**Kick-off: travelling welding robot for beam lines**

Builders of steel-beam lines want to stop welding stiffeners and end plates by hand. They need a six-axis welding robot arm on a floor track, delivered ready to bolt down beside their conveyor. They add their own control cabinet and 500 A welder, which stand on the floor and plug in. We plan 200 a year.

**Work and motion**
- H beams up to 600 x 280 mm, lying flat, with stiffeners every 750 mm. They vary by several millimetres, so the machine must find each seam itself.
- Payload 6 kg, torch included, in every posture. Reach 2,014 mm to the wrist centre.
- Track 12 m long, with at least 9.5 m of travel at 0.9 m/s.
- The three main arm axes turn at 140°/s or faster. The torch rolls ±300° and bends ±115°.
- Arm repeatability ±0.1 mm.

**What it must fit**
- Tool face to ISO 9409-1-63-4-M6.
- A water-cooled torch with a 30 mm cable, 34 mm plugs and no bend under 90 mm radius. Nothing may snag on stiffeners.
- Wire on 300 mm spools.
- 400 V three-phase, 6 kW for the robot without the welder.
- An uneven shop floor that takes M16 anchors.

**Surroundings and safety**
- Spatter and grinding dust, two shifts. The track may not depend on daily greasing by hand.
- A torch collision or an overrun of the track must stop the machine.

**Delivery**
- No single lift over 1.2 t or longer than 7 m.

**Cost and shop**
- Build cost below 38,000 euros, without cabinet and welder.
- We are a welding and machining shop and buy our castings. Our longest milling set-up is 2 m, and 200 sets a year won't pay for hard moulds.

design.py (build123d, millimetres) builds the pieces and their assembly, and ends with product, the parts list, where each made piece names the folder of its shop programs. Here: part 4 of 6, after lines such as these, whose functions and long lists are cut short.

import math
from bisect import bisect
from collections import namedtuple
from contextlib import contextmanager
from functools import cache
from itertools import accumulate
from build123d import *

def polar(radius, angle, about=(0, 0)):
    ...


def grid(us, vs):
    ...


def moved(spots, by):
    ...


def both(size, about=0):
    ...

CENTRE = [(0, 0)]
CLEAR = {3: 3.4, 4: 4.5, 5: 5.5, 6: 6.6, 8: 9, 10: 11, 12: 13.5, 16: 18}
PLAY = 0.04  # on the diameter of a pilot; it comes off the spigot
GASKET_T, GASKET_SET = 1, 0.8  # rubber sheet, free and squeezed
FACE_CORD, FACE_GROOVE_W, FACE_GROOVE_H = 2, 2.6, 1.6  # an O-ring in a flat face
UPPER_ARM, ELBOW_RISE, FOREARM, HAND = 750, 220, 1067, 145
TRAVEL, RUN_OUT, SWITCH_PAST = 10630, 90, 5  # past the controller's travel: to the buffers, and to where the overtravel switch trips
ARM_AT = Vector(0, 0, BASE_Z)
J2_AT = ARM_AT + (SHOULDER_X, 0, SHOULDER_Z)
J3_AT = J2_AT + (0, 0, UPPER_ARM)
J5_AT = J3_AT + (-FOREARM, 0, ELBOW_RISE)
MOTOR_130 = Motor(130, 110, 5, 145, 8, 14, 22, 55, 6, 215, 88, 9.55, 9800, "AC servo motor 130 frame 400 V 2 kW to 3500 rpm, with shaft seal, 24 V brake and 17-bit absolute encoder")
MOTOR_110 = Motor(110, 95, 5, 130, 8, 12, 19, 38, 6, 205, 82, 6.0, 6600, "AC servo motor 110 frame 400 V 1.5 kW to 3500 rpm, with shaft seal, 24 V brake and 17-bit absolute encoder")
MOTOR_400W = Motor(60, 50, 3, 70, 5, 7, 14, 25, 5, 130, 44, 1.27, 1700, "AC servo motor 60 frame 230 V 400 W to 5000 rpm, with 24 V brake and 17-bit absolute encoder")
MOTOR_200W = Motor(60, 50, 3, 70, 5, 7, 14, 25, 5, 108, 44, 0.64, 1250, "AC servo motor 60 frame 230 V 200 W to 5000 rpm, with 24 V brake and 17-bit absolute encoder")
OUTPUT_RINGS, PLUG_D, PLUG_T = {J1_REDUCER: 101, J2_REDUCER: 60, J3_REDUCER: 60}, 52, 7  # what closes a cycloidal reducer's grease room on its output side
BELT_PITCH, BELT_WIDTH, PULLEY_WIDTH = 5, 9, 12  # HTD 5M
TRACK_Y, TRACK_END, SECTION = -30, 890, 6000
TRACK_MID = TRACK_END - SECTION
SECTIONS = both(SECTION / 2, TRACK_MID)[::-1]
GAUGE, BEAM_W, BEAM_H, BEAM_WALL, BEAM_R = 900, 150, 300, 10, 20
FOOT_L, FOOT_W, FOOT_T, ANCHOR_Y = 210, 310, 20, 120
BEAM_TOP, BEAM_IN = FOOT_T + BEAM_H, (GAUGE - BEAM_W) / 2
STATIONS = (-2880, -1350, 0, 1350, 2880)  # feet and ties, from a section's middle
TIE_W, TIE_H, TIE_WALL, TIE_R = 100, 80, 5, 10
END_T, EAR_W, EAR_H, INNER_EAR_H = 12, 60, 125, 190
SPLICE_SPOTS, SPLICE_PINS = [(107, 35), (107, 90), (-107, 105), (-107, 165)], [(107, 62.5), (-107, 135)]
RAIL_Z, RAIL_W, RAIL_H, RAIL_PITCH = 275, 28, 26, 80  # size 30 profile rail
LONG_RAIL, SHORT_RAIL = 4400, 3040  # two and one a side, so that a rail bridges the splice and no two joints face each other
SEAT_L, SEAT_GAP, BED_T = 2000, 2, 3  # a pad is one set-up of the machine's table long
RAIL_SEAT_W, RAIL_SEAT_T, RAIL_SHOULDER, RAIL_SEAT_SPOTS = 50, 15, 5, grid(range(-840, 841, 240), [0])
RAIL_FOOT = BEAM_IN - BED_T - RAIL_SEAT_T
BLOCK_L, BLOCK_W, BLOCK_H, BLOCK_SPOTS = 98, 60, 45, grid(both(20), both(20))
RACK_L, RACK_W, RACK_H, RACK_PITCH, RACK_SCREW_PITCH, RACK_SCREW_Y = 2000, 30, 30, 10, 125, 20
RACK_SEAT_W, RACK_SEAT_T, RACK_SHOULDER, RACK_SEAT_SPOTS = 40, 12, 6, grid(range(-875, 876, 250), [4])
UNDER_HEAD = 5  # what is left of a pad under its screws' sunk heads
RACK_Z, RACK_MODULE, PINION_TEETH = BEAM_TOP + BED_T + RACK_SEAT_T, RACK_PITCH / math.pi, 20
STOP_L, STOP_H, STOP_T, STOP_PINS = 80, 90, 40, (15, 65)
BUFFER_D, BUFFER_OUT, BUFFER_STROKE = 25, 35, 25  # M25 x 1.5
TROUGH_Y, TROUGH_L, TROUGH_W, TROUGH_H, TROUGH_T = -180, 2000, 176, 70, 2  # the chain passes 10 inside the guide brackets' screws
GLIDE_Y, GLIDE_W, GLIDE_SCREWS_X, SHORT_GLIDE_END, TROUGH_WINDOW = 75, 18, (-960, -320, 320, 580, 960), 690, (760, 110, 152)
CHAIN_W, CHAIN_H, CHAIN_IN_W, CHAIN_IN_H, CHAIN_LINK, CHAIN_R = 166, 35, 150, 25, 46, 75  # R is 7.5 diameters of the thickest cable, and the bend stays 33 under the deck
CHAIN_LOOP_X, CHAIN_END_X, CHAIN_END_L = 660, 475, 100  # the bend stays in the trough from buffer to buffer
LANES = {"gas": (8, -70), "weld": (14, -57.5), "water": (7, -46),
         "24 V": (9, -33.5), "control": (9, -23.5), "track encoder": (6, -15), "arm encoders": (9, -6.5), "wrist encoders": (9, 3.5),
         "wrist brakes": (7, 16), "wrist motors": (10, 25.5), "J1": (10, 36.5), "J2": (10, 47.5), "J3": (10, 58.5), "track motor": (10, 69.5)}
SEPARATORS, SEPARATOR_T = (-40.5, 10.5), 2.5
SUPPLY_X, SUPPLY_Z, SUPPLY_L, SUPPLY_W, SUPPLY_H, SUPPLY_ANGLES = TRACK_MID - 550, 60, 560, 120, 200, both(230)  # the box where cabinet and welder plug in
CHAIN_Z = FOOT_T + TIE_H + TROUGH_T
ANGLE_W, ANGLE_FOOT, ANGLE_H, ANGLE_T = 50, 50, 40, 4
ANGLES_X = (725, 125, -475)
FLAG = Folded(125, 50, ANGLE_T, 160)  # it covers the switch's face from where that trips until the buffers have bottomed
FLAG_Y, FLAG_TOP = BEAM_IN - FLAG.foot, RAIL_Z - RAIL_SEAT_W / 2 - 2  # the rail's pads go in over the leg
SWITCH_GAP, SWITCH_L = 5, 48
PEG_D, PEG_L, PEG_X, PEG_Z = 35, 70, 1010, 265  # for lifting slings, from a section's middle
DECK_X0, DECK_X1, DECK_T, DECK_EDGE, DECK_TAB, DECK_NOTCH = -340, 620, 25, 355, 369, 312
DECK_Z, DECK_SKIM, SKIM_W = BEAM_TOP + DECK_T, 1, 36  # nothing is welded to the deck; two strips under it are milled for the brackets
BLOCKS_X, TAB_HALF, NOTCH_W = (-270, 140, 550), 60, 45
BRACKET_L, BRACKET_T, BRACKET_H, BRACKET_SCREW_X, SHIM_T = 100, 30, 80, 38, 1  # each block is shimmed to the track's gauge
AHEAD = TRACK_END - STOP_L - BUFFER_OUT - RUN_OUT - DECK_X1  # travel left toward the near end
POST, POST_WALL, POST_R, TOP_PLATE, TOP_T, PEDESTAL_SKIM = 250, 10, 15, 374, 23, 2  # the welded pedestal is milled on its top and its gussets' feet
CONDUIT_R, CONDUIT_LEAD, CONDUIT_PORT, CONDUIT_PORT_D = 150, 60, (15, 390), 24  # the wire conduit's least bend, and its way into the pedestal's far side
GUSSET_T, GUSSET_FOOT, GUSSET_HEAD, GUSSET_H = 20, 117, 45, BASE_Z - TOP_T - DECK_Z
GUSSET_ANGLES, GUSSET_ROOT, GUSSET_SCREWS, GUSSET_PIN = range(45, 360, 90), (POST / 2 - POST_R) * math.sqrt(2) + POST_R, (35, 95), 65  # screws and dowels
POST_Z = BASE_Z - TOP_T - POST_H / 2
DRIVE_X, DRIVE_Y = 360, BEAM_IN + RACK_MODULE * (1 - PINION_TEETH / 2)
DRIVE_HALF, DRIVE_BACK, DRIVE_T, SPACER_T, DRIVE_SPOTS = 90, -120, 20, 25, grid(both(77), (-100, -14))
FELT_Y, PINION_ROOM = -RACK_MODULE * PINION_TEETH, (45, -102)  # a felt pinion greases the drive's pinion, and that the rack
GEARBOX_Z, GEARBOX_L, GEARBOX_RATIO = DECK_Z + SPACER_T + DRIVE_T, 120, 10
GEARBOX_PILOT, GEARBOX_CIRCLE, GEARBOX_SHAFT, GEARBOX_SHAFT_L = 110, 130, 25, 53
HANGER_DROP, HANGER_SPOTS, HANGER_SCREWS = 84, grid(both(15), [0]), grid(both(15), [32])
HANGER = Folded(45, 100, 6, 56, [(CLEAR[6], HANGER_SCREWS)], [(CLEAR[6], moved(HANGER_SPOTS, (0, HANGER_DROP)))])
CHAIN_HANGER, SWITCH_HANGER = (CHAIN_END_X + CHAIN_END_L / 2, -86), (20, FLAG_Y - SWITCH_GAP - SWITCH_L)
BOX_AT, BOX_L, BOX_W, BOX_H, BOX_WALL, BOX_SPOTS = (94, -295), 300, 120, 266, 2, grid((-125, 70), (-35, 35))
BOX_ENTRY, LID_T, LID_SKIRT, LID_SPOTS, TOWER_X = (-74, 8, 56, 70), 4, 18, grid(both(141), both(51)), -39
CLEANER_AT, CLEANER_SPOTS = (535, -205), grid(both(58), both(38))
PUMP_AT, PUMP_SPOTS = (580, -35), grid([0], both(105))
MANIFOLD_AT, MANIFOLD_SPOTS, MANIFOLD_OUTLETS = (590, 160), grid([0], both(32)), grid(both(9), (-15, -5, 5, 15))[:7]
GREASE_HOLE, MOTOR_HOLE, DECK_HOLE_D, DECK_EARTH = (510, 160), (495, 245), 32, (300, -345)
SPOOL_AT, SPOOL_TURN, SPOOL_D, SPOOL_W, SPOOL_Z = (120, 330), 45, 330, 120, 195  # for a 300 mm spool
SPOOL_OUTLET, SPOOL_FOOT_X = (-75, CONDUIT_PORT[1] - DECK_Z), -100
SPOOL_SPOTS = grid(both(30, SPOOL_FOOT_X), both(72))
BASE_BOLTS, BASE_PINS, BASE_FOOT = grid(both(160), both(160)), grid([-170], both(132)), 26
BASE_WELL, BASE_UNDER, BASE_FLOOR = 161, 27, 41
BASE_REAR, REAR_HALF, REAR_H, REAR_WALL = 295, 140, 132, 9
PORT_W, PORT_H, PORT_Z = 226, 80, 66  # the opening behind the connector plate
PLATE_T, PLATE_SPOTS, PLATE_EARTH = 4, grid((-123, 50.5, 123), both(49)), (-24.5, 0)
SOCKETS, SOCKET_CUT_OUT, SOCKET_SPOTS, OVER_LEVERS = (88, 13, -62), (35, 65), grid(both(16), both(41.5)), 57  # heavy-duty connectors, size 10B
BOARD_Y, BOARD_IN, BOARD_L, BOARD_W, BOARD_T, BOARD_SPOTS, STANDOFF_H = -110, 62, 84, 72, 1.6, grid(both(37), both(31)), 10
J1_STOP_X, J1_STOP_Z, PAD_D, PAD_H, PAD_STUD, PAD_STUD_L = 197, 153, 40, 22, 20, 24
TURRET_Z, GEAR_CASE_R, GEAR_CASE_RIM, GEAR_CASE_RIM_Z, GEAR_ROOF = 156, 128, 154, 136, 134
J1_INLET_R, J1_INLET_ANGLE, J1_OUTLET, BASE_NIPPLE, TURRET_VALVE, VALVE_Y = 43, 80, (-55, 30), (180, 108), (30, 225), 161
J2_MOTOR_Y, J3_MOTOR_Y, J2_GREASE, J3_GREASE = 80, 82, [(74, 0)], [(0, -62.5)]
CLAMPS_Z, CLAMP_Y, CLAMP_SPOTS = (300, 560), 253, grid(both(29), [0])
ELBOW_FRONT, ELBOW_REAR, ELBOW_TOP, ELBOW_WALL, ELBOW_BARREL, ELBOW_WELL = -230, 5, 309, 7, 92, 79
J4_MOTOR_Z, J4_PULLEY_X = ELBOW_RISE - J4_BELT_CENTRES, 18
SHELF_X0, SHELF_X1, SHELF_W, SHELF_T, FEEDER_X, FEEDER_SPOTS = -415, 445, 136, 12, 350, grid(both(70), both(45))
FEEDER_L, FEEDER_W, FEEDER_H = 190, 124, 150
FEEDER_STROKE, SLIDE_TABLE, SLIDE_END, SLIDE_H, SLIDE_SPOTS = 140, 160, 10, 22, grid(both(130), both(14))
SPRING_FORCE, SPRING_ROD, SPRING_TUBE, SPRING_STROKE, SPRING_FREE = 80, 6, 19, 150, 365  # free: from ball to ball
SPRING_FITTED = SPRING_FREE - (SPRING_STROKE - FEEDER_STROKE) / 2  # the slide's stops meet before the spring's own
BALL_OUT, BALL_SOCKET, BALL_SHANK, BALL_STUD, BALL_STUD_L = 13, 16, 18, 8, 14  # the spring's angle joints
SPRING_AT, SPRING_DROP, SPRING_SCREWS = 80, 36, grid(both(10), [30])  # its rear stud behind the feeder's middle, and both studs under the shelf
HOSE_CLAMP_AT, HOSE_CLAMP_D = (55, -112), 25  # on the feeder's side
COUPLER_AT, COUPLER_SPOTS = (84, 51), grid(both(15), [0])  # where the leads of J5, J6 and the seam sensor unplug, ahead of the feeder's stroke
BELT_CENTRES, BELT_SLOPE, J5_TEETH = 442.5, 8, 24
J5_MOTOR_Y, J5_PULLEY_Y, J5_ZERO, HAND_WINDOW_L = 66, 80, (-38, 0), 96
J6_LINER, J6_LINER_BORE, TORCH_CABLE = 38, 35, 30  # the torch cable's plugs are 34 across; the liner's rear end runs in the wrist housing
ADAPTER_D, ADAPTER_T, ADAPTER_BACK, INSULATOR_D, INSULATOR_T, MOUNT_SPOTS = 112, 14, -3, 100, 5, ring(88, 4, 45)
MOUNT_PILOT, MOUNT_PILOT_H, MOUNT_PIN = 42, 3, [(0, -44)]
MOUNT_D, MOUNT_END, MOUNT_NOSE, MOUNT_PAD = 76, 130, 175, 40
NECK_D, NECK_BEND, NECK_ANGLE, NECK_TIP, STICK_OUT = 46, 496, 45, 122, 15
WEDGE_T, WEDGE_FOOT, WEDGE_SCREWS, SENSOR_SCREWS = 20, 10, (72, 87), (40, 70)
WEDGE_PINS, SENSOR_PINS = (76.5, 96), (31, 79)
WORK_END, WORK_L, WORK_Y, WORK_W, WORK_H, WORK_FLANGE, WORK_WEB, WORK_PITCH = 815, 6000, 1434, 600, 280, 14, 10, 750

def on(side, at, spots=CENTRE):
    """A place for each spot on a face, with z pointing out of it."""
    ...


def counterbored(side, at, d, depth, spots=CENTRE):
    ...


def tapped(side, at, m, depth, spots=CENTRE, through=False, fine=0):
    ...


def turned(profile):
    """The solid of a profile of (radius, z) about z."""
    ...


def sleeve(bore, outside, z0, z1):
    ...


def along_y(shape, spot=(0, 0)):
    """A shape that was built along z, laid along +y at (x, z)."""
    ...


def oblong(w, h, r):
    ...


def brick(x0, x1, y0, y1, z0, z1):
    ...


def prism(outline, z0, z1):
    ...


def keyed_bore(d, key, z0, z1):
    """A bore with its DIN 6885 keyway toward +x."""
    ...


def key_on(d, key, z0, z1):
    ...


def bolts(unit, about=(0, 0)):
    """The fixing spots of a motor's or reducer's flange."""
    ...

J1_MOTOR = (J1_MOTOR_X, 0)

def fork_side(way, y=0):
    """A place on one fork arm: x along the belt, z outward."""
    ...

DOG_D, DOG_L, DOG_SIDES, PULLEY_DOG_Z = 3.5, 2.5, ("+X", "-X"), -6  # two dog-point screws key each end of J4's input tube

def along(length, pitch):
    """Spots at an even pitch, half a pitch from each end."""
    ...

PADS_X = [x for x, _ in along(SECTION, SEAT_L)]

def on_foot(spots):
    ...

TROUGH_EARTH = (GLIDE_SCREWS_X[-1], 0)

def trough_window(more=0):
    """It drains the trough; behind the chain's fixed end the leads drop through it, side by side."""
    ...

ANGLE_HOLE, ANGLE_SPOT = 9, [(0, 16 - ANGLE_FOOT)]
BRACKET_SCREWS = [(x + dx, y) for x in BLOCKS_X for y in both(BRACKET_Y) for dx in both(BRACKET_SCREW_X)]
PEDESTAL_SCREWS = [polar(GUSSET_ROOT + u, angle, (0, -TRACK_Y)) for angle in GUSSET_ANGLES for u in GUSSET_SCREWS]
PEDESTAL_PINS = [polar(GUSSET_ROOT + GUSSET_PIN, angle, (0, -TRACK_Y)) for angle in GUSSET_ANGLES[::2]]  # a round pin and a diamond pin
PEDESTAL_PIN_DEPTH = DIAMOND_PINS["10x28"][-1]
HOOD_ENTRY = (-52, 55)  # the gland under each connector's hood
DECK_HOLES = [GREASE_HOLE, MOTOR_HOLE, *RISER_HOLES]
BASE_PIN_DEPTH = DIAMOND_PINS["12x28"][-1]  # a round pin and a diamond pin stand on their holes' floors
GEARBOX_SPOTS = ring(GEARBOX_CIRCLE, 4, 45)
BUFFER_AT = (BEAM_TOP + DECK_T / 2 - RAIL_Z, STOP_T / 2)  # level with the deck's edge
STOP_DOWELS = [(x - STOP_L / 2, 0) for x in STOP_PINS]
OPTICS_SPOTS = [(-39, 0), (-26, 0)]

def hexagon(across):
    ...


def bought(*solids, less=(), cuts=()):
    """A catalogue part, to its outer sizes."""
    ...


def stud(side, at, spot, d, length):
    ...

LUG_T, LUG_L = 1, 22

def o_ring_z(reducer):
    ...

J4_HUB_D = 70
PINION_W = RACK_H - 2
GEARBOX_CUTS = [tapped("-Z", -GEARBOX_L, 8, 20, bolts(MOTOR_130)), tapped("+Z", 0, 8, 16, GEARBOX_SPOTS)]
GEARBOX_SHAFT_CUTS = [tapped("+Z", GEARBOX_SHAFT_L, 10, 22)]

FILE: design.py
def make_gearbox():
    return bought(prism(oblong(115, 115, 12), -24, 0), sleeve(0, GEARBOX_PILOT - PLAY, 0, 4), sleeve(0, 112, -85, -10), prism(oblong(130, 130, 14), -GEARBOX_L, -85),
                  less=[sleeve(0, MOTOR_130.pilot, -GEARBOX_L, 6 - GEARBOX_L), sleeve(0, 40.06, -GEARBOX_L, -40), sleeve(0, 90.06, -40.03, -14.97), sleeve(0, 35.06, -20, 4)], cuts=GEARBOX_CUTS)


def make_gearbox_shaft():
    return bought(sleeve(0, 90, -40, -15), sleeve(0, 35, -15, GEARBOX_SHAFT_L - PINION_W), sleeve(0, GEARBOX_SHAFT, 0, GEARBOX_SHAFT_L), key_on(GEARBOX_SHAFT, 8, GEARBOX_SHAFT_L - PINION_W + 1, GEARBOX_SHAFT_L - 1), cuts=GEARBOX_SHAFT_CUTS)


def make_gearbox_sun():
    return bought(sleeve(0, 40, 8 - GEARBOX_L, -40.1), less=[keyed_bore(MOTOR_130.shaft, MOTOR_130.key, -GEARBOX_L, MOTOR_130.shaft_l - GEARBOX_L)])


def make_buffer():
    rod = BUFFER_OUT - BUFFER_STROKE - 6
    return bought(sleeve(0, BUFFER_D, -STOP_L + 2, 0), prism(hexagon(30), 0, rod), sleeve(0, 8, rod, rod + BUFFER_STROKE), sleeve(0, 22, rod + BUFFER_STROKE, BUFFER_OUT))


def make_stop_pad():
    """A steel pin in a polyurethane jacket; its stud takes the blow in shear."""
    return bought(turned([(0, -PAD_STUD_L), (PAD_STUD / 2, -PAD_STUD_L), (PAD_STUD / 2, 0), (PAD_D / 2, 0), (PAD_D / 2, PAD_H - 2), (PAD_D / 2 - 2, PAD_H), (0, PAD_H)]), less=[prism(hexagon(10), PAD_H - 10, PAD_H)])


def glide_spots(end):
    return [(x, 0) for x in GLIDE_SCREWS_X if x < end]


def make_glide_bar(end):  # its ends are ramped
    with BuildPart() as bar:
        add(brick(1 - TROUGH_L / 2, end, *both(GLIDE_W / 2), 0, CHAIN_H))
        chamfer(bar.edges().filter_by(Axis.Y).group_by(Axis.Z)[-1], 5)
    return bought(bar.part, cuts=[counterbored("+Z", CHAIN_H, 11, CHAIN_H - 8, glide_spots(end)), counterbored("+Z", 8, CLEAR[6], 8, glide_spots(end))])


# The chain's middle line, over the trough's floor: from the fixed end along the lower run, half round the bend, and level into the moving end, two radii higher.
# No link bends backward. As the carriage leaves, the upper run grows, sags by its weight and glides on the lower run, and past the fixed end on the glide bars.
LOWER_RUN, UPPER_RUN = CHAIN_H / 2, CHAIN_H / 2 + 2 * CHAIN_R
CHAIN_FIXED_X, FIXED_END_L, END_SHEET, COMB_L, LINK_CHEEK = TRACK_MID + 75, 70, 4, 14, 3
CHAIN_PIVOT, PIVOT_D = (CHAIN_FIXED_X + 12, LOWER_RUN), 14  # the first link's pins lie in the fixed end's cheeks
CHAIN_SCREWS = grid([TRACK_MID + TROUGH_L / 2 + GLIDE_SCREWS_X[0]], both(GLIDE_Y))


@cache
def chain_links():
    bend, end = (CHAIN_LOOP_X, LOWER_RUN + CHAIN_R), CHAIN_LOOP_X - 2 * CHAIN_LINK

    def side(out):
        arc = [polar(CHAIN_R + out, angle, bend) for angle in (-90, 0, 90)]
        return [Edge.make_line((CHAIN_FIXED_X, LOWER_RUN - out), arc[0]), Edge.make_three_point_arc(*arc), Edge.make_line(arc[-1], (end, UPPER_RUN + out))]

    def band(deep, y0, y1):
        ends = [Edge.make_line(*((x, z) for z in both(deep / 2, middle))) for x, middle in ((CHAIN_FIXED_X, LOWER_RUN), (end, UPPER_RUN))]
        return Solid.extrude(Plane.XZ.offset(-y0) * Face(Wire.combine([*side(deep / 2), *side(-deep / 2), *ends])[0]), (0, y1 - y0, 0))

    inside, gap = both(CHAIN_IN_W / 2), CHAIN_LINK - 18
    lanes = [inside[0], *(y for middle in SEPARATORS for y in both(SEPARATOR_T / 2, middle)), inside[1]]
    gaps = [brick(x, x + gap, *inside, 0, CHAIN_H) for x in range(CHAIN_FIXED_X + 9, CHAIN_LOOP_X - gap, CHAIN_LINK)]
    gaps += [Pos(bend[0], 0, bend[1]) * Rot(0, -a, 0) * brick(*both(CHAIN_H / 2 + 3, CHAIN_R), *inside, *both(gap / 3)) for a in range(-20, 90, round(math.degrees(CHAIN_LINK / CHAIN_R)))]
    return bought(band(CHAIN_H, *both(CHAIN_W / 2)), less=[*(band(CHAIN_IN_H, *lane) for lane in zip(lanes[::2], lanes[1::2])), *gaps])


def make_energy_chain():
    """The lower run, which lies still"""
    pins = [stud(side, way * CHAIN_IN_W / 2, CHAIN_PIVOT, PIVOT_D - 0.1, (CHAIN_W - CHAIN_IN_W) / 2) for side, way in (("+Y", 1), ("-Y", -1))]
    return bought(chain_links() & brick(CHAIN_FIXED_X, TRACK_END, *both(CHAIN_W / 2 - LINK_CHEEK - 0.1), 0, CHAIN_H), *pins)

def make_chain_bend():
    """The bend goes along the lower run at half the carriage's speed."""
    return bought(chain_links(), less=[brick(CHAIN_FIXED_X, TRACK_END, *both(CHAIN_W / 2 - LINK_CHEEK), -1, CHAIN_H + 0.1), brick(CHAIN_FIXED_X, CHAIN_LOOP_X - 2 * CHAIN_LINK, *both(CHAIN_W), -1, CHAIN_H + 0.1)])


def comb(x, middle):
    """The strain relief: the leads lie on it, each tied to a tooth of its own."""
    top = middle - LANES["weld"][0] / 2
    return brick(x, x + COMB_L, *both(CHAIN_IN_W / 2), middle - CHAIN_H / 2 - 0.5, top) - [brick(x, x + COMB_L - 4, *both(2, y), middle - CHAIN_H, top) for y in range(-66, 67, 11)]


def make_chain_fixed_end():  # open at the back, where the leads run on
    x0 = CHAIN_FIXED_X - FIXED_END_L
    channel = brick(x0, CHAIN_FIXED_X, *both(CHAIN_W / 2), 0, CHAIN_H - 2) - brick(x0, CHAIN_FIXED_X, *both(CHAIN_W / 2 - 2), END_SHEET, CHAIN_H)
    cheeks = [brick(x0, CHAIN_FIXED_X + CHAIN_LINK / 2, *both(1, y), END_SHEET, CHAIN_H - 2) for y in both(CHAIN_W / 2 - 1)]
    return bought(channel, *cheeks, comb(x0, LOWER_RUN), less=[brick(x0, CHAIN_FIXED_X, *both(CHAIN_W), -1, 0), stud("+Y", -CHAIN_W / 2, CHAIN_PIVOT, PIVOT_D, CHAIN_W)],
                  cuts=[counterbored("+Z", END_SHEET, CLEAR[6], END_SHEET, CHAIN_SCREWS)])


CHAIN_LUG, LUG_Z = CHAIN_HANGER[1] - TROUGH_Y, BEAM_TOP - HANGER_DROP - CHAIN_Z  # where the moving end meets its hanger
CHAIN_END_CUTS = [tapped("+Y", CHAIN_LUG, 6, CHAIN_LUG - CHAIN_W / 2, moved(HANGER_SPOTS, (CHAIN_HANGER[0], LUG_Z)), through=True)]


def make_chain_moving_end():
    length = CHAIN_END_X, CHAIN_END_X + CHAIN_END_L
    frame = brick(*length, *both(CHAIN_W / 2 + LINK_CHEEK), *both(CHAIN_H / 2 + LINK_CHEEK, UPPER_RUN)) - brick(*length, *both(CHAIN_W / 2 + 0.3), *both(CHAIN_H / 2 + 0.3, UPPER_RUN))
    lug = brick(*both(HANGER.width / 2, CHAIN_HANGER[0]), CHAIN_W / 2 + 1, CHAIN_LUG, LUG_Z - 12, UPPER_RUN + CHAIN_H / 2)
    return bought(frame, lug, comb(CHAIN_END_X, UPPER_RUN), cuts=CHAIN_END_CUTS)


def make_window_grommet():
    return bought(prism(trough_window(0.3), -TROUGH_T - 2, 0), prism(trough_window(4), 0, 1.5), less=[prism(trough_window(-1.5), -TROUGH_T - 2, 1.5)])


SUPPLY_SPOTS = grid(SUPPLY_ANGLES, [ANGLE_SPOT[0][1]])
SUPPLY_CUTS = [tapped("+Z", SUPPLY_H, 8, 15, SUPPLY_SPOTS)]


def make_supply_box():
    """Its back lies on y = 0. On its front: sockets for arm motors, wrist motors, encoders and control, the track motor's, and beside them weld current, gas, water and its return"""
    w, h = SOCKET_CUT_OUT
    sockets = [place * prism(oblong(OVER_LEVERS, h + 28, 4), 0, 28) - place * prism(oblong(w, h, 3), 12, 28) for place in on("-Y", -SUPPLY_W, grid(range(-160, 141, 100), [SUPPLY_H / 2]))]
    round_ones = [stud("-Y", -SUPPLY_W, spot, d, 28) for d, spot in [(26, (-240, 100)), (40, (235, 160)), *((18, (235, z)) for z in (30, 70, 110))]]
    return bought(Pos(0, -SUPPLY_W / 2) * prism(oblong(SUPPLY_L, SUPPLY_W, 4), 0, SUPPLY_H), *sockets, *round_ones, cuts=SUPPLY_CUTS)


SWITCH_CUTS = [tapped("-Z", 0, 6, 10, HANGER_SPOTS)]


def make_overtravel_switch():
    return bought(prism(oblong(48, 32, 3), 0, SWITCH_L), cuts=SWITCH_CUTS)


BOX_OUTLET, OUTLET_D, STOP_BUTTON, TERMINALS = (0, 110), 56, (0, 215), (28, 0, 52)
# The leads that pass the box's wall and its floor: diameter and spot.
OUTLET_LEADS = {"tool": (11, 10, 120), "plate earth": (4, -6, 122), "cleaner": (5, 0, 100), "pump": (5, 14, 100), "deck earth": (4, -14, 100)}
FLOOR_LEADS = {"24 V": (9, -74, 6), "control": (9, -86, -6), "switch": (5, -56, 30)}
BOX_CUTS = [tapped("+Z", BOX_H, 4, 12, LID_SPOTS), counterbored("+Z", BOX_WALL, CLEAR[6], BOX_WALL, BOX_SPOTS), tapped("+X", BOX_L / 2, 22, 10, [STOP_BUTTON], fine=1.5)]


def make_junction_box():
    inside = prism(oblong(BOX_L - 2 * BOX_WALL, BOX_W - 2 * BOX_WALL, 2), BOX_WALL, BOX_H) - [brick(*both(9, x), *both(9, y), BOX_H - 20, BOX_H) for x, y in LID_SPOTS] - stud("-X", BOX_L / 2, STOP_BUTTON, 34, 10)
    return bought(prism(oblong(BOX_L, BOX_W, 4), 0, BOX_H), less=[inside, Pos(BOX_ENTRY[:2]) * prism(oblong(*BOX_ENTRY[2:], 12), 0, BOX_WALL), stud("-X", BOX_L / 2, BOX_OUTLET, OUTLET_D, 3)], cuts=BOX_CUTS)


def make_wall_entry():
    seal = [stud("+X", BOX_L / 2 - 6, BOX_OUTLET, OUTLET_D + 0.6, 6), stud("+X", BOX_L / 2, BOX_OUTLET, OUTLET_D + 8, 4)]
    return bought(*seal, less=[stud("+X", BOX_L / 2 - 6, spot, d, 10) for d, *spot in OUTLET_LEADS.values()])


def make_floor_entry():
    x, y, length, width = BOX_ENTRY
    seal = [Pos(x, y) * prism(oblong(length + 0.6, width + 0.6, 12.3), -6, BOX_WALL), Pos(x, y) * prism(oblong(length + 6, width + 6, 15), BOX_WALL, BOX_WALL + 4)]
    return bought(*seal, less=[Pos(spot) * sleeve(0, d, -6, BOX_WALL + 4) for d, *spot in FLOOR_LEADS.values()])


def make_terminal_strip():
    x, y, top = TERMINALS
    blocks = [brick(*both(24, x), *both(3.5, y + k), BOX_WALL + 4, top) for k in range(-44, 45, 8)]
    return bought(brick(x - 30, x + 52, *both(50, y), BOX_WALL, BOX_WALL + 4), *blocks, cuts=[counterbored("+Z", BOX_WALL + 4, CLEAR[6], 4, BOX_SPOTS[2:])])


def make_box_lid():
    cap = prism(oblong(BOX_L + 5, BOX_W + 5, 6.5), -LID_SKIRT, LID_T) - prism(oblong(BOX_L + 1, BOX_W + 1, 4.5), -LID_SKIRT, 0)
    return bought(cap, Pos(TOWER_X, 0) * sleeve(0, 44, 0, 10), less=[Pos(TOWER_X, 0) * sleeve(0, 16, 0, 10)], cuts=[counterbored("+Z", LID_T, CLEAR[4], LID_T, LID_SPOTS)])


def make_signal_tower():
    lamps = [p for z in (170, 215, 260, 305) for p in [(25, z), (24, z), (24, z + 2), (25, z + 2)]]
    return bought(turned([(0, -10), (8, -10), (8, 0), (14, 0), (14, 6), (9, 10), (9, 85), (25, 105), *lamps, (25, 380), (21, 386), (0, 386)]))


def make_stop_button():
    return bought(turned([(0, -45), (10, -45), (10, -10), (11, -10), (11, 0), (15, 0), (15, 14), (20, 18), (20, 26), (12, 32), (0, 33)]))


def make_torch_cleaner():
    lift_cylinder, valve_block = Pos(-38, -46) * sleeve(0, 22, 10, 335), Pos(-80, 0) * prism(oblong(30, 44, 3), 0, 36)
    return bought(lift_cylinder, valve_block, prism(oblong(136, 104, 12), 0, 10), sleeve(0, 92, 10, 135), prism(oblong(98, 98, 10), 135, 335), Pos(8, 0) * prism(oblong(116, 62, 8), 335, 380), stud("+X", 40, (0, 270), 36, 40),
                  less=[Pos(-15, 0) * sleeve(10, 36, 345, 380)], cuts=[counterbored("+Z", 10, CLEAR[8], 10, CLEANER_SPOTS)])


def make_grease_pump():
    return bought(prism(oblong(50, 230, 5), 0, 6), prism(oblong(60, 170, 6), 6, 80), prism(oblong(74, 190, 8), 80, 245), Pos(0, 50) * sleeve(0, 44, 245, 254), cuts=[counterbored("+Z", 6, CLEAR[6], 6, PUMP_SPOTS)])


def make_grease_manifold():
    return bought(prism(oblong(36, 80, 3), 0, 6), prism(oblong(36, 46, 3), 6, 52), *(Pos(spot) * prism(hexagon(8), 52, 68) for spot in MANIFOLD_OUTLETS), cuts=[counterbored("+Z", 6, CLEAR[6], 6, MANIFOLD_SPOTS)])


def make_spool_case():  # its lid and the hub's nut are on +y
    half, (x, z), r = SPOOL_W / 2, SPOOL_OUTLET, SPOOL_D / 2
    drum = turned([(0, -half), (r, -half), (r, half - 16), (r - 2, half - 16), (r - 2, half - 14), (r, half - 14), (r, half - 4), (r - 4, half), (32, half), (30, half + 14), (0, half + 14)])
    stand = Pos(SPOOL_FOOT_X, 0) * (prism(oblong(84, 168, 10), 0, 10) + [brick(*both(42), *both(5, y), 10, 120) for y in both(45)])
    return bought(stand, along_y(drum, (0, SPOOL_Z)), stud("+X", x, (0, z), 22, 60), cuts=[counterbored("+Z", 10, CLEAR[8], 10, SPOOL_SPOTS)])


SOCKET_IN, SOCKET_FLANGE, SOCKET_H, HOOD_H = 22, 4, 28, 50


def make_socket():  # with a locking lever above and below
    w, h = SOCKET_CUT_OUT
    lever = brick(*both(w / 2 + 8), 12, h / 2 + 20, 18, 30) - brick(*both(w / 2 + 5), 12, h / 2 + 16, 18, 30) + stud("+X", -OVER_LEVERS / 2, (18, 23), 8, OVER_LEVERS)
    return bought(prism(oblong(w + 8, h + 28, 4), 0, SOCKET_FLANGE), prism(oblong(w - 1, h - 1, 3), -SOCKET_IN, 0), prism(oblong(w + 8, h + 8, 6), SOCKET_FLANGE, SOCKET_H), lever, Rot(0, 0, 180) * lever,
                  cuts=[counterbored("+Z", SOCKET_FLANGE, CLEAR[4], SOCKET_FLANGE, SOCKET_SPOTS)])


def make_socket_hood():
    w, h = SOCKET_CUT_OUT
    return bought(prism(oblong(w + 8, h + 8, 6), SOCKET_H, SOCKET_H + HOOD_H), stud("+Y", HOOD_ENTRY[0], (0, HOOD_ENTRY[1]), 32, 20))


COUPLER_W, COUPLER_WAYS, COUPLER_CUTS = 34, [*grid(both(12), (-13, -33)), (0, -49)], [tapped("+Z", 0, 6, 9, COUPLER_SPOTS)]


def make_lead_coupler():
    return bought(brick(*both(25), *both(6), -61, 0), *(stud("+Y", -COUPLER_W / 2, spot, 15, COUPLER_W) for spot in COUPLER_WAYS), cuts=COUPLER_CUTS)


FEEDER_INLETS, INLET_Z, INLET_L = {"weld": 0, "gas": 38, "water": -38}, 255, 25  # the wire comes in on J4's axis
FEEDER_TOP = ELBOW_TOP - SLIDE_H
FEEDER_CUTS = [tapped("+Z", 0, 6, 14, FEEDER_SPOTS), tapped("+Y", FEEDER_W / 2, 6, 12, moved([(v, u) for u, v in CLAMP_SPOTS], HOSE_CLAMP_AT)),
               tapped("-Y", -FEEDER_W / 2, BALL_STUD, BALL_STUD_L + 2, [(SPRING_AT, SLIDE_H - SPRING_DROP)])]
SLIDE_CUTS, TABLE_T = [tapped("+Z", 0, 6, 10, SLIDE_SPOTS)], 8


def slide_way(play=0.0):
    half = (SLIDE_TABLE + FEEDER_STROKE) / 2 + SLIDE_END
    return [brick(*both(half), *both(22 + play), -13 - play, 0), brick(*both(half), *both(26 + play), -13 - play, -7 + play)]


def make_feeder_slide():
    stops = [brick(*both(SLIDE_END / 2, x), *both(26), 1 - SLIDE_H, 0) for x in both((SLIDE_TABLE + FEEDER_STROKE + SLIDE_END) / 2)]
    return bought(*slide_way(), *stops, cuts=SLIDE_CUTS)


def make_feeder_table():
    top = TABLE_T - SLIDE_H
    return bought(brick(*both(SLIDE_TABLE / 2), *both(55), -SLIDE_H, top), brick(*both(SLIDE_TABLE / 2), *both(36), top, -2), less=slide_way(0.04), cuts=[counterbored("+Z", top, CLEAR[6], TABLE_T, FEEDER_SPOTS)])


def angle_joint(x, side):
    """An end of the gas spring: a ball socket whose shank looks to that side, and its stud, which a spanner turns in it."""
    along_stud = on("+Y", 0, [(x, 0)])[0]
    return [along_stud * sleeve(0, BALL_SOCKET, -7, 6), along_stud * sleeve(0, 6, 0, BALL_OUT), along_stud * prism(hexagon(13), BALL_OUT - 5, BALL_OUT),
            along_stud * sleeve(0, BALL_STUD, BALL_OUT, BALL_OUT + BALL_STUD_L), stud(side, x, (0, 0), 10, BALL_SHANK)]


def make_gas_spring_tube():  # x runs from the rod's ball to the tube's
    length = SPRING_FREE - SPRING_STROKE - 2 * BALL_SHANK
    front = SPRING_FITTED - BALL_SHANK - length
    return bought(stud("+X", front, (0, 0), SPRING_TUBE, length), *angle_joint(SPRING_FITTED, "-X"), less=[stud("+X", front, (0, 0), SPRING_ROD + PLAY, length - 5)])


def make_gas_spring_rod():
    return bought(stud("+X", BALL_SHANK, (0, 0), SPRING_ROD, SPRING_STROKE + 20), *angle_joint(0, "+X"))


def make_wire_feeder():
    axis = (0, ELBOW_RISE - FEEDER_TOP)
    with BuildPart() as case:
        Box(FEEDER_L, FEEDER_W, FEEDER_H, align=(Align.CENTER, Align.CENTER, Align.MAX))
        fillet(case.edges().filter_by(Axis.Y), 14)
    ribs = [brick(-70, 70, *both(FEEDER_W / 2 + 3), z, z + 6) for z in range(-66, -20, 12)]
    inlets = [stud("+X", FEEDER_L / 2, spot, 22, INLET_L) for spot in [axis, *grid(FEEDER_INLETS.values(), [INLET_Z - FEEDER_TOP])]]
    return bought(case.part, *ribs, *inlets, stud("-X", -FEEDER_L / 2, axis, 40, 12), cuts=FEEDER_CUTS)


MOUNT_AT, TORCH_PLUG_END, SHANK_D, SHANK_L, SHANK_FLAT = ADAPTER_T + INSULATOR_T, 100, 28, 40, 13
MOUNT_CUTS = [counterbored("+Z", MOUNT_AT + 8, CLEAR[5], 8, MOUNT_SPOTS), tapped("+Y", MOUNT_PAD, 5, 12, [(0, t - 3) for t in WEDGE_SCREWS]), tapped("+X", 25, 6, 12, [(0, MOUNT_NOSE - 12), (0, MOUNT_NOSE - 28)]),
              counterbored("-Z", MOUNT_AT, MOUNT_PILOT, MOUNT_PILOT_H), counterbored("-Z", MOUNT_AT, 4.02, 5, MOUNT_PIN), counterbored("+Y", MOUNT_PAD, 4, 6, [(0, t) for t in WEDGE_PINS])]


def make_breakaway_mount():
    r = MOUNT_D / 2
    outside = [(INSULATOR_D / 2, MOUNT_AT), (INSULATOR_D / 2, MOUNT_AT + 8), (r, MOUNT_AT + 8), (r, 100), (r - 4, 102), (r - 4, 108), (r - 1, 110), (r - 1, MOUNT_END - 8), (25, MOUNT_END + 6), (25, MOUNT_NOSE)]
    inside = [(SHANK_D / 2, MOUNT_NOSE), (SHANK_D / 2, MOUNT_NOSE - SHANK_L), (12, MOUNT_NOSE - SHANK_L), (12, TORCH_PLUG_END), (J6_LINER_BORE / 2, TORCH_PLUG_END), (J6_LINER_BORE / 2, MOUNT_AT)]
    return bought(turned(outside + inside), brick(*both(WEDGE_T / 2 + 2), 25, MOUNT_PAD, 56, 100), cuts=MOUNT_CUTS)


NECK_R, NECK_STRAIGHT, NECK_COLLAR_D, NECK_COLLAR = 90, 62, 52, (440, 455)
NECK_TURN = NECK_R * math.tan(math.radians(NECK_ANGLE / 2))
NECK_END = Pos(0, 0, NECK_BEND) * Rot(NECK_ANGLE, 0, 0)  # z runs on to the wire's tip


def make_torch_neck():
    with BuildPart() as neck:
        add(turned([(0, MOUNT_NOSE - SHANK_L), (SHANK_D / 2 - 0.02, MOUNT_NOSE - SHANK_L), (SHANK_D / 2 - 0.02, MOUNT_NOSE), (27, MOUNT_NOSE), (27, 300), (NECK_D / 2, 330), (NECK_D / 2, NECK_BEND - NECK_TURN), (0, NECK_BEND - NECK_TURN)]))
        revolve(Pos(0, 0, NECK_BEND - NECK_TURN) * Face(Wire.make_circle(NECK_D / 2)), Axis((0, -NECK_R, NECK_BEND - NECK_TURN), (1, 0, 0)), NECK_ANGLE)
        add(NECK_END * turned([(0, NECK_TURN), (NECK_D / 2, NECK_TURN), (NECK_D / 2, NECK_STRAIGHT - 12), (12, NECK_STRAIGHT - 12), (12, NECK_STRAIGHT), (0, NECK_STRAIGHT)]))
        add(sleeve(0, NECK_COLLAR_D, *NECK_COLLAR))
        add(brick(SHANK_FLAT, SHANK_D, *both(SHANK_D), MOUNT_NOSE - SHANK_L, MOUNT_NOSE - 4), mode=Mode.SUBTRACT)  # the set screws clock the neck by this flat
    return neck.part


def make_gas_nozzle():
    z = NECK_STRAIGHT - 12
    return bought(turned([(12, z), (NECK_D / 2 + 1, z), (NECK_D / 2 + 1, z + 26), (14, z + 34), (14, NECK_TIP - 24), (10, NECK_TIP), (8, NECK_TIP), (12, NECK_TIP - 24)]))


def make_contact_tip():
    return bought(turned([(0, NECK_STRAIGHT), (6, NECK_STRAIGHT), (6, 88), (4, 90), (4, NECK_TIP - 6), (2, NECK_TIP), (0.6, NECK_TIP), (0.6, NECK_TIP + STICK_OUT), (0, NECK_TIP + STICK_OUT)]))


OPTICS_CUTS = [tapped("-Z", 0, 3, 7, OPTICS_SPOTS)]


def make_camera():
    return bought(brick(-46, -20, *both(15), 0, 30), stud("+X", -20, (0, 15), 24, 20), cuts=OPTICS_CUTS)


def make_line_laser():
    return bought(brick(-53, -20, *both(13), 0, 28), stud("+X", -20, (0, 15), 18, 20), cuts=OPTICS_CUTS)


def make_gland():
    return bought(sleeve(6, 12, -8, 0), prism(hexagon(15), 0, 3.5), sleeve(6, 12, 3.5, 5.5), sleeve(6, 16.7, 5.5, 22), less=[sleeve(0, 6, -8, 22)])


def make_work():
    ribs = [brick(x - 10, x, WORK_FLANGE, WORK_W - WORK_FLANGE, WORK_H / 2, WORK_H) for x in range(-40, -WORK_L, -WORK_PITCH)]
    return bought(brick(-WORK_L, 0, 0, WORK_FLANGE, 0, WORK_H), brick(-WORK_L, 0, WORK_W - WORK_FLANGE, WORK_W, 0, WORK_H), brick(-WORK_L, 0, 0, WORK_W, *both(WORK_WEB / 2, WORK_H / 2)), *ribs)


# ================================================================ layout, in the order of assembly
PLACES, BODIES, JOINS, ORDER = {}, {"track": []}, [], []
benches = [ORDER]
UP, DOWN, FRONT, REAR, NEAR, FAR = (0, 0, 1), (0, 0, -1), (-1, 0, 0), (1, 0, 0), (0, -1, 0), (0, 1, 0)


def xyz(vector):
    return [round(c, 4) + 0.0 for c in vector]


def out_of(place):
    return place.z_axis.direction


def upon(frame, side, at, spots=CENTRE):
    return [frame * place for place in on(side, at, spots)]


def lay(name, link, places):
    """Notes copies of a piece on a link, and gives their names."""
    places, have = places if isinstance(places, list) else [places], PLACES.setdefault(name, [])
    names = [f"{name}-{len(have) + k + 1}" for k in range(len(places))]
    have += places
    BODIES.setdefault(link, []).extend(names)
    return names


def put(names, way=UP, travel=300, **words):
    first = not benches[-1] or len(benches) == 1 and not any("put" in step for step in ORDER)
    benches[-1].append({"put": names} | (words or ({} if first else {"from": xyz(way), "travel": travel})))
    return names


def fit(name, link, places, way=UP, travel=300):
    return put(lay(name, link, places), way, travel)


def join(how, names, hosts):
    JOINS.extend([name, hosts[k * len(hosts) // len(names)], how] for k, name in enumerate(names))
    return names


@contextmanager
def aside(name, way=UP, travel=400):
    """What is put inside is built on a bench, and then goes in as one."""
    benches.append([])
    yield
    ORDER.append({"group": name, "steps": benches.pop()})
    put([f"@{name}"], way, travel)


def screws(m, length, link, places, kind="Screw"):
    """All screws of carriage and arm go in with medium thread-locking fluid; those of the reducers are class 12.9."""
    return fit(f"{kind} M{m}x{length}", link, places, out_of(places[0]), length + 40)


def reach_round(name, link, places, lift, axis_at):
    """Fasteners under an overhang: each comes from the side, and then along its axis."""
    for copy, place in zip(lay(name, link, places), places):
        way, off = out_of(place), place.position - axis_at
        put([copy], path=[xyz(way * lift), xyz((off - way * off.dot(way)).normalized() * 250)])


def set_screw(m, length, link, hub, side, shaft, z):
    """Its tip bears on a shaft of that diameter."""
    screws(m, length, link, upon(hub, side, int(side[0] + "1") * (shaft / 2 + length), [(0, z)]), "Set screw")


def fit_motor(axis, link, place):
    """A servo motor goes in shaft first."""
    parts = [name for part in ("", " brake", " encoder") for name in lay(f"{axis} motor{part}", link, place)]
    put(parts + lay(f"{axis} motor rotor", f"{axis} rotor", place), -out_of(place))


def fit_face_ring(bore, link, face):
    fit(f"O-ring {bore}x{FACE_CORD}", link, face * Pos(0, 0, FACE_CORD / 2 - FACE_GROOVE_H), out_of(face), 80)


def fit_sealed_motor(axis, link):
    motor, place = MOTORS[axis]
    fit_motor(axis, link, place)
    fit_face_ring(motor.pilot + 6, link, place)


def fit_greaser(kind, link, place):
    """Fresh grease goes in at a nipple on one side of a reducer, and the old comes out at a valve on the other."""
    fit(f"Grease {kind}", link, place, out_of(place), 40)


def fit_dog_screws(hub, z):
    for side in DOG_SIDES:
        screws(5, 10, "J4 input", upon(hub, side, int(side[0] + "1") * J4_HUB_D / 2, [(0, z)]), "Dog screw")


def fit_dowels(size, link, places, host):
    join("press", fit(f"Dowel {size}", link, places, out_of(places[0]), 50), host)


def fit_diamond_pin(size, link, place, host):
    """The place's x lies on the line to the round pin or the pilot."""
    join("press", fit(f"Diamond pin {size}", link, place, out_of(place), 50), host)


def fit_earth_lug(link, place):
    """On a bare spot, under a screw of its own."""
    fit("Earth lug", link, place, out_of(place), 40)
    return place * Pos(0, 0, LUG_T)


def motor_screws(motor, length, link, place):
    screws(motor.bolt, length, link, upon(place, "-Z", -motor.flange, bolts(motor)))


def fit_reducer(axis, place, case, output, gear, way, turn=0):
    """With no gear named, the input is one that comes loose, and goes in by itself."""
    names = lay(f"{axis} reducer case", case, place) + lay(f"{axis} reducer output", output, place)
    put(names + (lay(f"{axis} reducer input", gear, place * Rot(0, 0, turn)) if gear else []), way, 150)


def fit_cycloidal(axis, reducer, length, place, case, output, gear, turn=0):
    with aside(f"{axis} reducer", out_of(place), 150):
        fit_reducer(axis, place, case, output, gear, UP, turn)
        fit(f"O-ring {reducer.pilot - 5}x3", case, place * Pos(0, 0, o_ring_z(reducer)), -out_of(place), 80)
        fit_face_ring(OUTPUT_RINGS[reducer], output, place * Pos(0, 0, reducer.out_h))
    screws(reducer.bolt, length, case, upon(place, "+Z", reducer.flange_t, bolts(reducer)))


def fit_bearing(size, place, outer, inner, way):
    return put(lay(f"Bearing {size} outer ring", outer, place) + lay(f"Bearing {size} inner ring", inner, place), way, 150)


def fit_pulley(name, link, place, screw):
    fit(name, link, place, out_of(place), 60)
    set_screw(4, screw, link, place, "-X", MOTOR_200W.shaft, PULLEY_WIDTH / 2)


TRACK = Pos(0, TRACK_Y, 0)
DECK = TRACK * Pos(0, 0, DECK_Z)
ARM, SHOULDER_AT, ELBOW, FORK = Pos(ARM_AT), Pos(J2_AT), Pos(J3_AT), Pos(J5_AT)
SPINDLE = Plane(J5_AT, x_dir=NEAR, z_dir=FRONT).location
TOOL = SPINDLE * Pos(0, 0, HAND)
SIDES = (1, -1)


def on_side(way, x):
    """The track's frame at x, turned so that the far beam, or the near one, lies toward +y."""
    return TRACK * Pos(x, 0) * Rot(0, 0, 90 - 90 * way)


def inward(way, y, xs, z=RAIL_Z):
    """Places that look from one beam toward the centre line."""
    return [upon(on_side(way, x), "-Y", y, [(0, z)])[0] for x in xs]


def lay_beam(number, middle, way):
    """One beam of a section with all that is welded to it; gives the beam, and its end plate at the splice."""
    beam = fit("Beam", "track", on_side(way, middle) * Pos(0, GAUGE / 2, FOOT_T + BEAM_H / 2))
    join("weld", fit("Foot", "track", [on_side(way, middle + x) * Pos(0, GAUGE / 2) for x in STATIONS], DOWN), beam)
    plates = [join("weld", fit("End plate", "track", upon(on_side(way, middle + end * (SECTION - END_T) / 2), "+X", -END_T / 2, [(GAUGE / 2, FOOT_T)]), (end, 0, 0)), beam) for end in SIDES]
    join("weld", fit("Lifting peg", "track", upon(on_side(way, middle), "+Y", (GAUGE + BEAM_W) / 2, grid(both(PEG_X), [PEG_Z])), (0, way, 0)), beam)
    if way > 0:
        flag = SWITCH_HANGER[0] + AHEAD - TRAVEL / 2 + (TRAVEL / 2 + SWITCH_PAST + FLAG.width / 2) * (1 if number == 1 else -1)
        join("weld", fit("Switch flag", "track", on_side(way, flag) * Pos(0, FLAG_Y, FLAG_TOP - FLAG.leg) * Rot(0, 0, 180), NEAR), beam)
    if number == 1:
        join("weld", fit("Angle", "track", [on_side(way, x) * Pos(0, (GAUGE + BEAM_W) / 2, BEAM_TOP) for x in ANGLES_X]), beam)
    elif way < 0:
        join("weld", fit("Angle", "track", [SUPPLY * Pos(x, 0, SUPPLY_H) for x in SUPPLY_ANGLES], NEAR), beam)
    return beam, plates[number == 1]


def lay_pads(kind, places, beam, m, spots):
    """The epoxy is spread on the bare beam, and the pads are pressed into it until they lie in line."""
    beds = join("glue", put(lay(f"{kind} bed", "track", places), in_place="poured"), beam)
    pads = join("glue", fit(f"{kind} seat", "track", [place * Pos(0, 0, BED_T) for place in places], out_of(places[0])), beds)
    screws(m, 20, "track", [screw for place in places for screw in upon(place, "+Z", BED_T + UNDER_HEAD, spots)])
    return pads


RAIL_SEATS = {way: [] for way in SIDES}  # from the near end to the far one

def lay_track():
    beams, splice_plates, troughs = {}, {}, {}
    for number, middle in enumerate(SECTIONS, 1):
        with aside(f"track section {number}", FRONT):
            for way in SIDES:
                with aside(f"beam {number}{'ab'[way < 0]}", (0, way, 0)):
                    beams[number, way], splice_plates[number, way] = lay_beam(number, middle, way)
                if way > 0:
                    ties = fit("Tie", "track", [TRACK * Pos(middle + x, 0, FOOT_T + TIE_H / 2) for x in STATIONS], NEAR)
            for way in SIDES:
                join("weld", ties, beams[number, way])
            for k in SIDES + (0,):
                troughs[number, k] = fit("Chain trough", "track", TRACK * Pos(middle + k * TROUGH_L, TROUGH_Y, FOOT_T + TIE_H))
                for tie in sorted({ties[2 + k], ties[2 + 2 * k]}):
                    join("weld", troughs[number, k], [tie])
    splice = lambda spots, sides=SIDES: [(way * (GAUGE / 2 + y), FOOT_T + z) for way in sides for y, z in spots]
    for way in SIDES:
        fit_dowels("12x24", "track", upon(TRACK, "+X", TRACK_MID - END_T, splice(SPLICE_PINS, [way])), splice_plates[1, way])
    screws(16, 45, "track", upon(TRACK, "+X", TRACK_MID + END_T, splice(SPLICE_SPOTS)), "Bolt")
    fit("Nut M16", "track", upon(TRACK, "-X", TRACK_MID - END_T, splice(SPLICE_SPOTS)), FRONT, 60)
    for (number, way), beam in beams.items():
        xs = [SECTIONS[number - 1] - x for x in PADS_X]
        RAIL_SEATS[way] += lay_pads("Rail", inward(way, BEAM_IN, xs), beam, 8, RAIL_SEAT_SPOTS)
        if way > 0:
            lay_pads("Rack", [TRACK * Pos(x, BEAM_IN + RACK_SCREW_Y, BEAM_TOP) for x in xs], beam, 6, RACK_SEAT_SPOTS)
    for way in SIDES:
        x = STOP_L - SECTION
        for name, length in (("Guide rail", LONG_RAIL), ("Guide rail", LONG_RAIL), ("Short guide rail", SHORT_RAIL)):
            rail = inward(way, RAIL_FOOT, [TRACK_MID + way * (x + length / 2)])[0]
            fit(name, "track", rail, out_of(rail))
            screws(8, 25, "track", upon(rail, "+Z", RAIL_H - 12, along(length, RAIL_PITCH)))
            x += length
    x = TRACK_END
    for length in (RACK_L / 2, *[RACK_L] * 5, RACK_L / 2):  # the middle one bridges the splice
        rack = TRACK * Pos(x - length / 2, BEAM_IN, RACK_Z)
        fit("Rack" if length == RACK_L else "Half rack", "track", rack)
        screws(8, 30, "track", upon(rack, "+Z", RACK_H - 10, moved(along(length, RACK_SCREW_PITCH), (0, RACK_SCREW_Y))))
        x -= length
    # Short of its fixed end the chain's upper run glides on the lower run, and beyond it on bars; the first pair begins behind the leads' window.
    spots = []
    for x, (name, end) in zip(PADS_X, [*[("Glide bar", TROUGH_L / 2)] * 2, ("Short glide bar", SHORT_GLIDE_END)]):
        bars = grid([SECTIONS[1] + x], both(GLIDE_Y))
        fit(name, "track", upon(CHAIN, "+Z", 0, bars))
        spots += [spot for bar in bars for spot in moved(glide_spots(end), bar)]
    screws(6, 16, "track", upon(CHAIN, "+Z", 8, spots))
    join("press", fit("Window grommet", "track", CHAIN * Pos(FEED_TROUGH_X, 0), UP, 100), troughs[2, 1])
    put(lay("Chain fixed end", "track", CHAIN) + lay("Energy chain", "track", CHAIN) + lay("Chain bend", "chain", CHAIN), UP, 400)
    screws(6, 12, "track", upon(CHAIN, "+Z", END_SHEET, CHAIN_SCREWS) + [fit_earth_lug("track", TRACK_LUG)])
    put(lay("Nut M6", "track", upon(CHAIN, "-Z", -TROUGH_T, spots + CHAIN_SCREWS + [TRACK_EARTH])), path=[[0, 0, -30], [0, 250, 0], [0, 0, 400]])
    fit("Supply box", "track", SUPPLY, NEAR)
    screws(8, 16, "track", upon(SUPPLY, "+Z", SUPPLY_H + ANGLE_T, SUPPLY_SPOTS))


CHAIN, SUPPLY = TRACK * Pos(0, TROUGH_Y, CHAIN_Z), TRACK * Pos(SUPPLY_X, -(GAUGE + BEAM_W) / 2, SUPPLY_Z)
FEED_TROUGH_X = TRACK_MID - TROUGH_L / 2
TRACK_EARTH = (FEED_TROUGH_X + TROUGH_EARTH[0], TROUGH_EARTH[1])
TRACK_LUG, DECK_LUG = CHAIN * Pos(TRACK_EARTH) * Rot(0, 0, 180), DECK * Pos(DECK_EARTH) * Rot(0, 0, 180)
HANGERS = [place * Rot(0, 0, turn) for place, turn in zip(upon(TRACK, "-Z", BEAM_TOP, [CHAIN_HANGER, SWITCH_HANGER]), (0, 180))]
CHAIN_FACE, SWITCH = (upon(hanger, "+Y", 0, [(0, HANGER_DROP)])[0] for hanger in HANGERS)
DRIVE = DECK * Pos(DRIVE_X, DRIVE_Y)
FELT, FELT_INLET = upon(DRIVE, "-Z", SPACER_T, [(0, FELT_Y)])[0] * Rot(0, 0, 180 / PINION_TEETH), DRIVE * Pos(0, FELT_Y, SPACER_T + DRIVE_T) * Rot(0, 0, -60)
GEARBOX = upon(TRACK, "-Z", GEARBOX_Z, [(DRIVE_X, DRIVE_Y)])[0]
BOX, CLEANER, PUMP, MANIFOLD = (DECK * Pos(spot) for spot in (BOX_AT, CLEANER_AT, PUMP_AT, MANIFOLD_AT))
SPOOL = DECK * Pos(SPOOL_AT) * Rot(0, 0, SPOOL_TURN)
MOTORS = {"Track": (MOTOR_130, GEARBOX * Pos(0, 0, -GEARBOX_L)),
          "J1": (MOTOR_110, upon(ARM, "-Z", TURRET_Z, [J1_MOTOR])[0] * Rot(0, 0, -90)),
          "J2": (MOTOR_130, upon(SHOULDER_AT, "+Y", J2_MOTOR_Y)[0] * Rot(0, 0, 90)),
          "J3": (MOTOR_110, upon(ELBOW, "+Y", J3_MOTOR_Y)[0]),
          "J4": (MOTOR_400W, upon(ELBOW, "+X", ELBOW_REAR, [(0, J4_MOTOR_Z)])[0]),
          "J5": (MOTOR_200W, FORK * fork_side(1, J5_MOTOR_Y) * Pos(BELT_CENTRES, 0))}


def lay_carriage():
    with aside("carriage", REAR, 1400):  # it is run on from the track's end, before the end stops go on
        deck = fit("Deck", "carriage", DECK * Pos(0, 0, -DECK_T))
        dowel, diamond = upon(DECK, "+Z", -PEDESTAL_PIN_DEPTH, PEDESTAL_PINS)
        fit_dowels("10x28", "carriage", [dowel], deck)
        fit_diamond_pin("10x28", "carriage", diamond * Rot(0, 0, GUSSET_ANGLES[0]), deck)
        with aside("pedestal"):
            tube = fit("Pedestal tube", "carriage", Pos(0, 0, POST_Z))
            gussets = fit("Gusset", "carriage", [upon(Rot(0, 0, a), "-Y", GUSSET_T / 2, [(GUSSET_ROOT, DECK_Z)])[0] for a in GUSSET_ANGLES], UP, 400)
            top = join("weld", fit("Top plate", "carriage", ARM * Pos(0, 0, -TOP_T)), tube)
            for host in (tube, top):
                join("weld", gussets, host)
        screws(10, 45, "carriage", upon(DECK, "-Z", -DECK_T, PEDESTAL_SCREWS))
        fit("Hanger", "carriage", HANGERS, DOWN)
        screws(6, 16, "carriage", [screw for hanger in HANGERS for screw in upon(hanger, "+Z", HANGER.t, on_foot(HANGER_SCREWS))])
        fit("Overtravel switch", "carriage", SWITCH, FAR)
        screws(6, 12, "carriage", upon(SWITCH, "-Z", -HANGER.t, HANGER_SPOTS))
        for way in SIDES:
            for k, x in enumerate(BLOCKS_X, 1):
                with aside(f"guide {k}{'ab'[way < 0]}", DOWN, 150):
                    block = inward(way, RAIL_FOOT, [x])[0]
                    fit("Guide block", "carriage", block)
                    fit("Block shim", "carriage", block * Pos(0, 0, BLOCK_H), out_of(block), 60)
                    fit("Block bracket", "carriage", block * Pos(0, 0, BLOCK_H + SHIM_T), out_of(block), 60)
                    screws(8, 40, "carriage", upon(block, "+Z", BLOCK_H + SHIM_T + BRACKET_T, BLOCK_SPOTS))
        screws(10, 45, "carriage", upon(DECK, "+Z", 0, BRACKET_SCREWS), "Countersunk screw")
    put(lay("Chain moving end", "carriage", CHAIN), path=[[-1000, 0, 0], [0, 0, 400]])
    screws(6, 16, "carriage", upon(CHAIN_FACE, "-Z", -HANGER.t, HANGER_SPOTS))
    for way in SIDES:
        for end in SIDES:
            block = inward(way, RAIL_FOOT, [TRACK_MID + end * (SECTION - STOP_L / 2)])[0]
            fit_dowels("10x40", "track", upon(block, "+Z", -RAIL_SEAT_T, STOP_DOWELS), [RAIL_SEATS[way][min(end, 0)]])
            with aside(f"end stop {'ab'[way < 0]}{'12'[end < 0]}", out_of(block), 60):
                fit("Stop block", "track", block)
                fit("Buffer", "track", upon(block, "-X" if way == end else "+X", -way * end * STOP_L / 2, [BUFFER_AT]), (-end, 0, 0), 100)
            screws(8, 50, "track", upon(block, "+Z", STOP_T))
    fit("Drive spacer", "carriage", DRIVE)
    with aside("track drive"):
        fit("Drive plate", "carriage", DRIVE * Pos(0, 0, SPACER_T))
        fit_greaser("elbow", "carriage", FELT_INLET)
        put(lay("Track gearbox case", "carriage", GEARBOX) + lay("Track gearbox shaft", "track pinion", GEARBOX) + lay("Track gearbox sun", "Track rotor", GEARBOX))
        screws(8, 25, "carriage", upon(GEARBOX, "+Z", DRIVE_T - 9, GEARBOX_SPOTS))
        fit("Track pinion", "track pinion", GEARBOX, DOWN, 60)
        fit("Pinion washer", "track pinion", GEARBOX * Pos(0, 0, GEARBOX_SHAFT_L + 0.5), DOWN, 30)
        screws(10, 20, "track pinion", upon(GEARBOX, "+Z", GEARBOX_SHAFT_L + 3))
        put(lay("Felt pinion axle", "carriage", FELT) + lay("Felt pinion", "felt pinion", FELT), DOWN, 60)
    fit("Washer M10", "carriage", upon(DRIVE, "+Z", SPACER_T + DRIVE_T, DRIVE_SPOTS))
    screws(10, 65, "carriage", upon(DRIVE, "+Z", SPACER_T + DRIVE_T + 2, DRIVE_SPOTS))
    with aside("track motor"):
        fit_sealed_motor("Track", "carriage")
    motor_screws(MOTOR_130, 30, "carriage", MOTORS["Track"][1])
    box = fit("Junction box", "carriage", BOX)
    join("press", fit("Floor entry", "carriage", BOX, UP, 100) + fit("Wall entry", "carriage", BOX, REAR, 40), box)
    join("press", fit("Deck grommet", "carriage", upon(DECK, "+Z", 0, DECK_HOLES), UP, 60), deck)
    join("press", fit("Pedestal grommet", "carriage", on("+Y", POST / 2, [CONDUIT_PORT]), FAR, 40), tube)
    screws(6, 12, "carriage", [fit_earth_lug("carriage", DECK_LUG)])
    fit("Terminal strip", "carriage", BOX)
    screws(6, 12, "carriage", upon(BOX, "+Z", BOX_WALL, BOX_SPOTS[:2]))
    screws(6, 16, "carriage", upon(BOX, "+Z", BOX_WALL + 4, BOX_SPOTS[2:]))
    fit("Stop button", "carriage", upon(BOX, "+X", BOX_L / 2, [STOP_BUTTON]), REAR, 80)
    fit("Junction box lid", "carriage", BOX * Pos(0, 0, BOX_H))
    screws(4, 12, "carriage", upon(BOX, "+Z", BOX_H + LID_T, LID_SPOTS))
    fit("Signal tower", "carriage", BOX * Pos(TOWER_X, 0, BOX_H + 10), UP, 60)
    put(lay("Spool case", "carriage", SPOOL), path=[[0, 0, 50], [0, 700, 0]])
    screws(8, 20, "carriage", upon(SPOOL, "+Z", 10, SPOOL_SPOTS))
    for name, place, spots, m, foot in [("Torch cleaner", CLEANER, CLEANER_SPOTS, 8, 10), ("Grease pump", PUMP, PUMP_SPOTS, 6, 6), ("Grease manifold", MANIFOLD, MANIFOLD_SPOTS, 6, 6)]:
        fit(name, "carriage", place)
        screws(m, foot + 10, "carriage", upon(place, "+Z", foot, spots))
    join("press", fit("Hose entry", "carriage", ARM, UP, 60), top)
    dowel, diamond = upon(ARM, "+Z", -BASE_PIN_DEPTH, BASE_PINS)
    fit_dowels("12x28", "carriage", [dowel], top)
    fit_diamond_pin("12x28", "carriage", diamond * Rot(0, 0, 90), top)


CONNECTORS = upon(ARM, "+X", BASE_REAR + GASKET_SET, [(0, PORT_Z)])[0]
PLATE_LUG = upon(CONNECTORS, "+Z", PLATE_T, [PLATE_EARTH])[0] * Rot(0, 0, -90)
J1_INLET = ARM * Rot(0, 0, J1_INLET_ANGLE) * on("-Z", BASE_UNDER, [(J1_INLET_R, 0)])[0]
J1_DRAIN = ARM * Pos(*J1_OUTLET, TURRET_Z) * Rot(0, 0, 90)
BOARD_FOOT = upon(CONNECTORS, "-Z", 0, [(BOARD_Y, 0)])[0] * Rot(0, 0, 90)
BOARD = upon(BOARD_FOOT, "-Y", -STANDOFF_H, [(0, BOARD_IN)])[0] * Rot(0, 0, -90)
J1_FILL, J1_VENT = ARM * Pos(*BASE_NIPPLE, REAR_H), upon(ARM, "+Y", VALVE_Y, [TURRET_VALVE])[0]
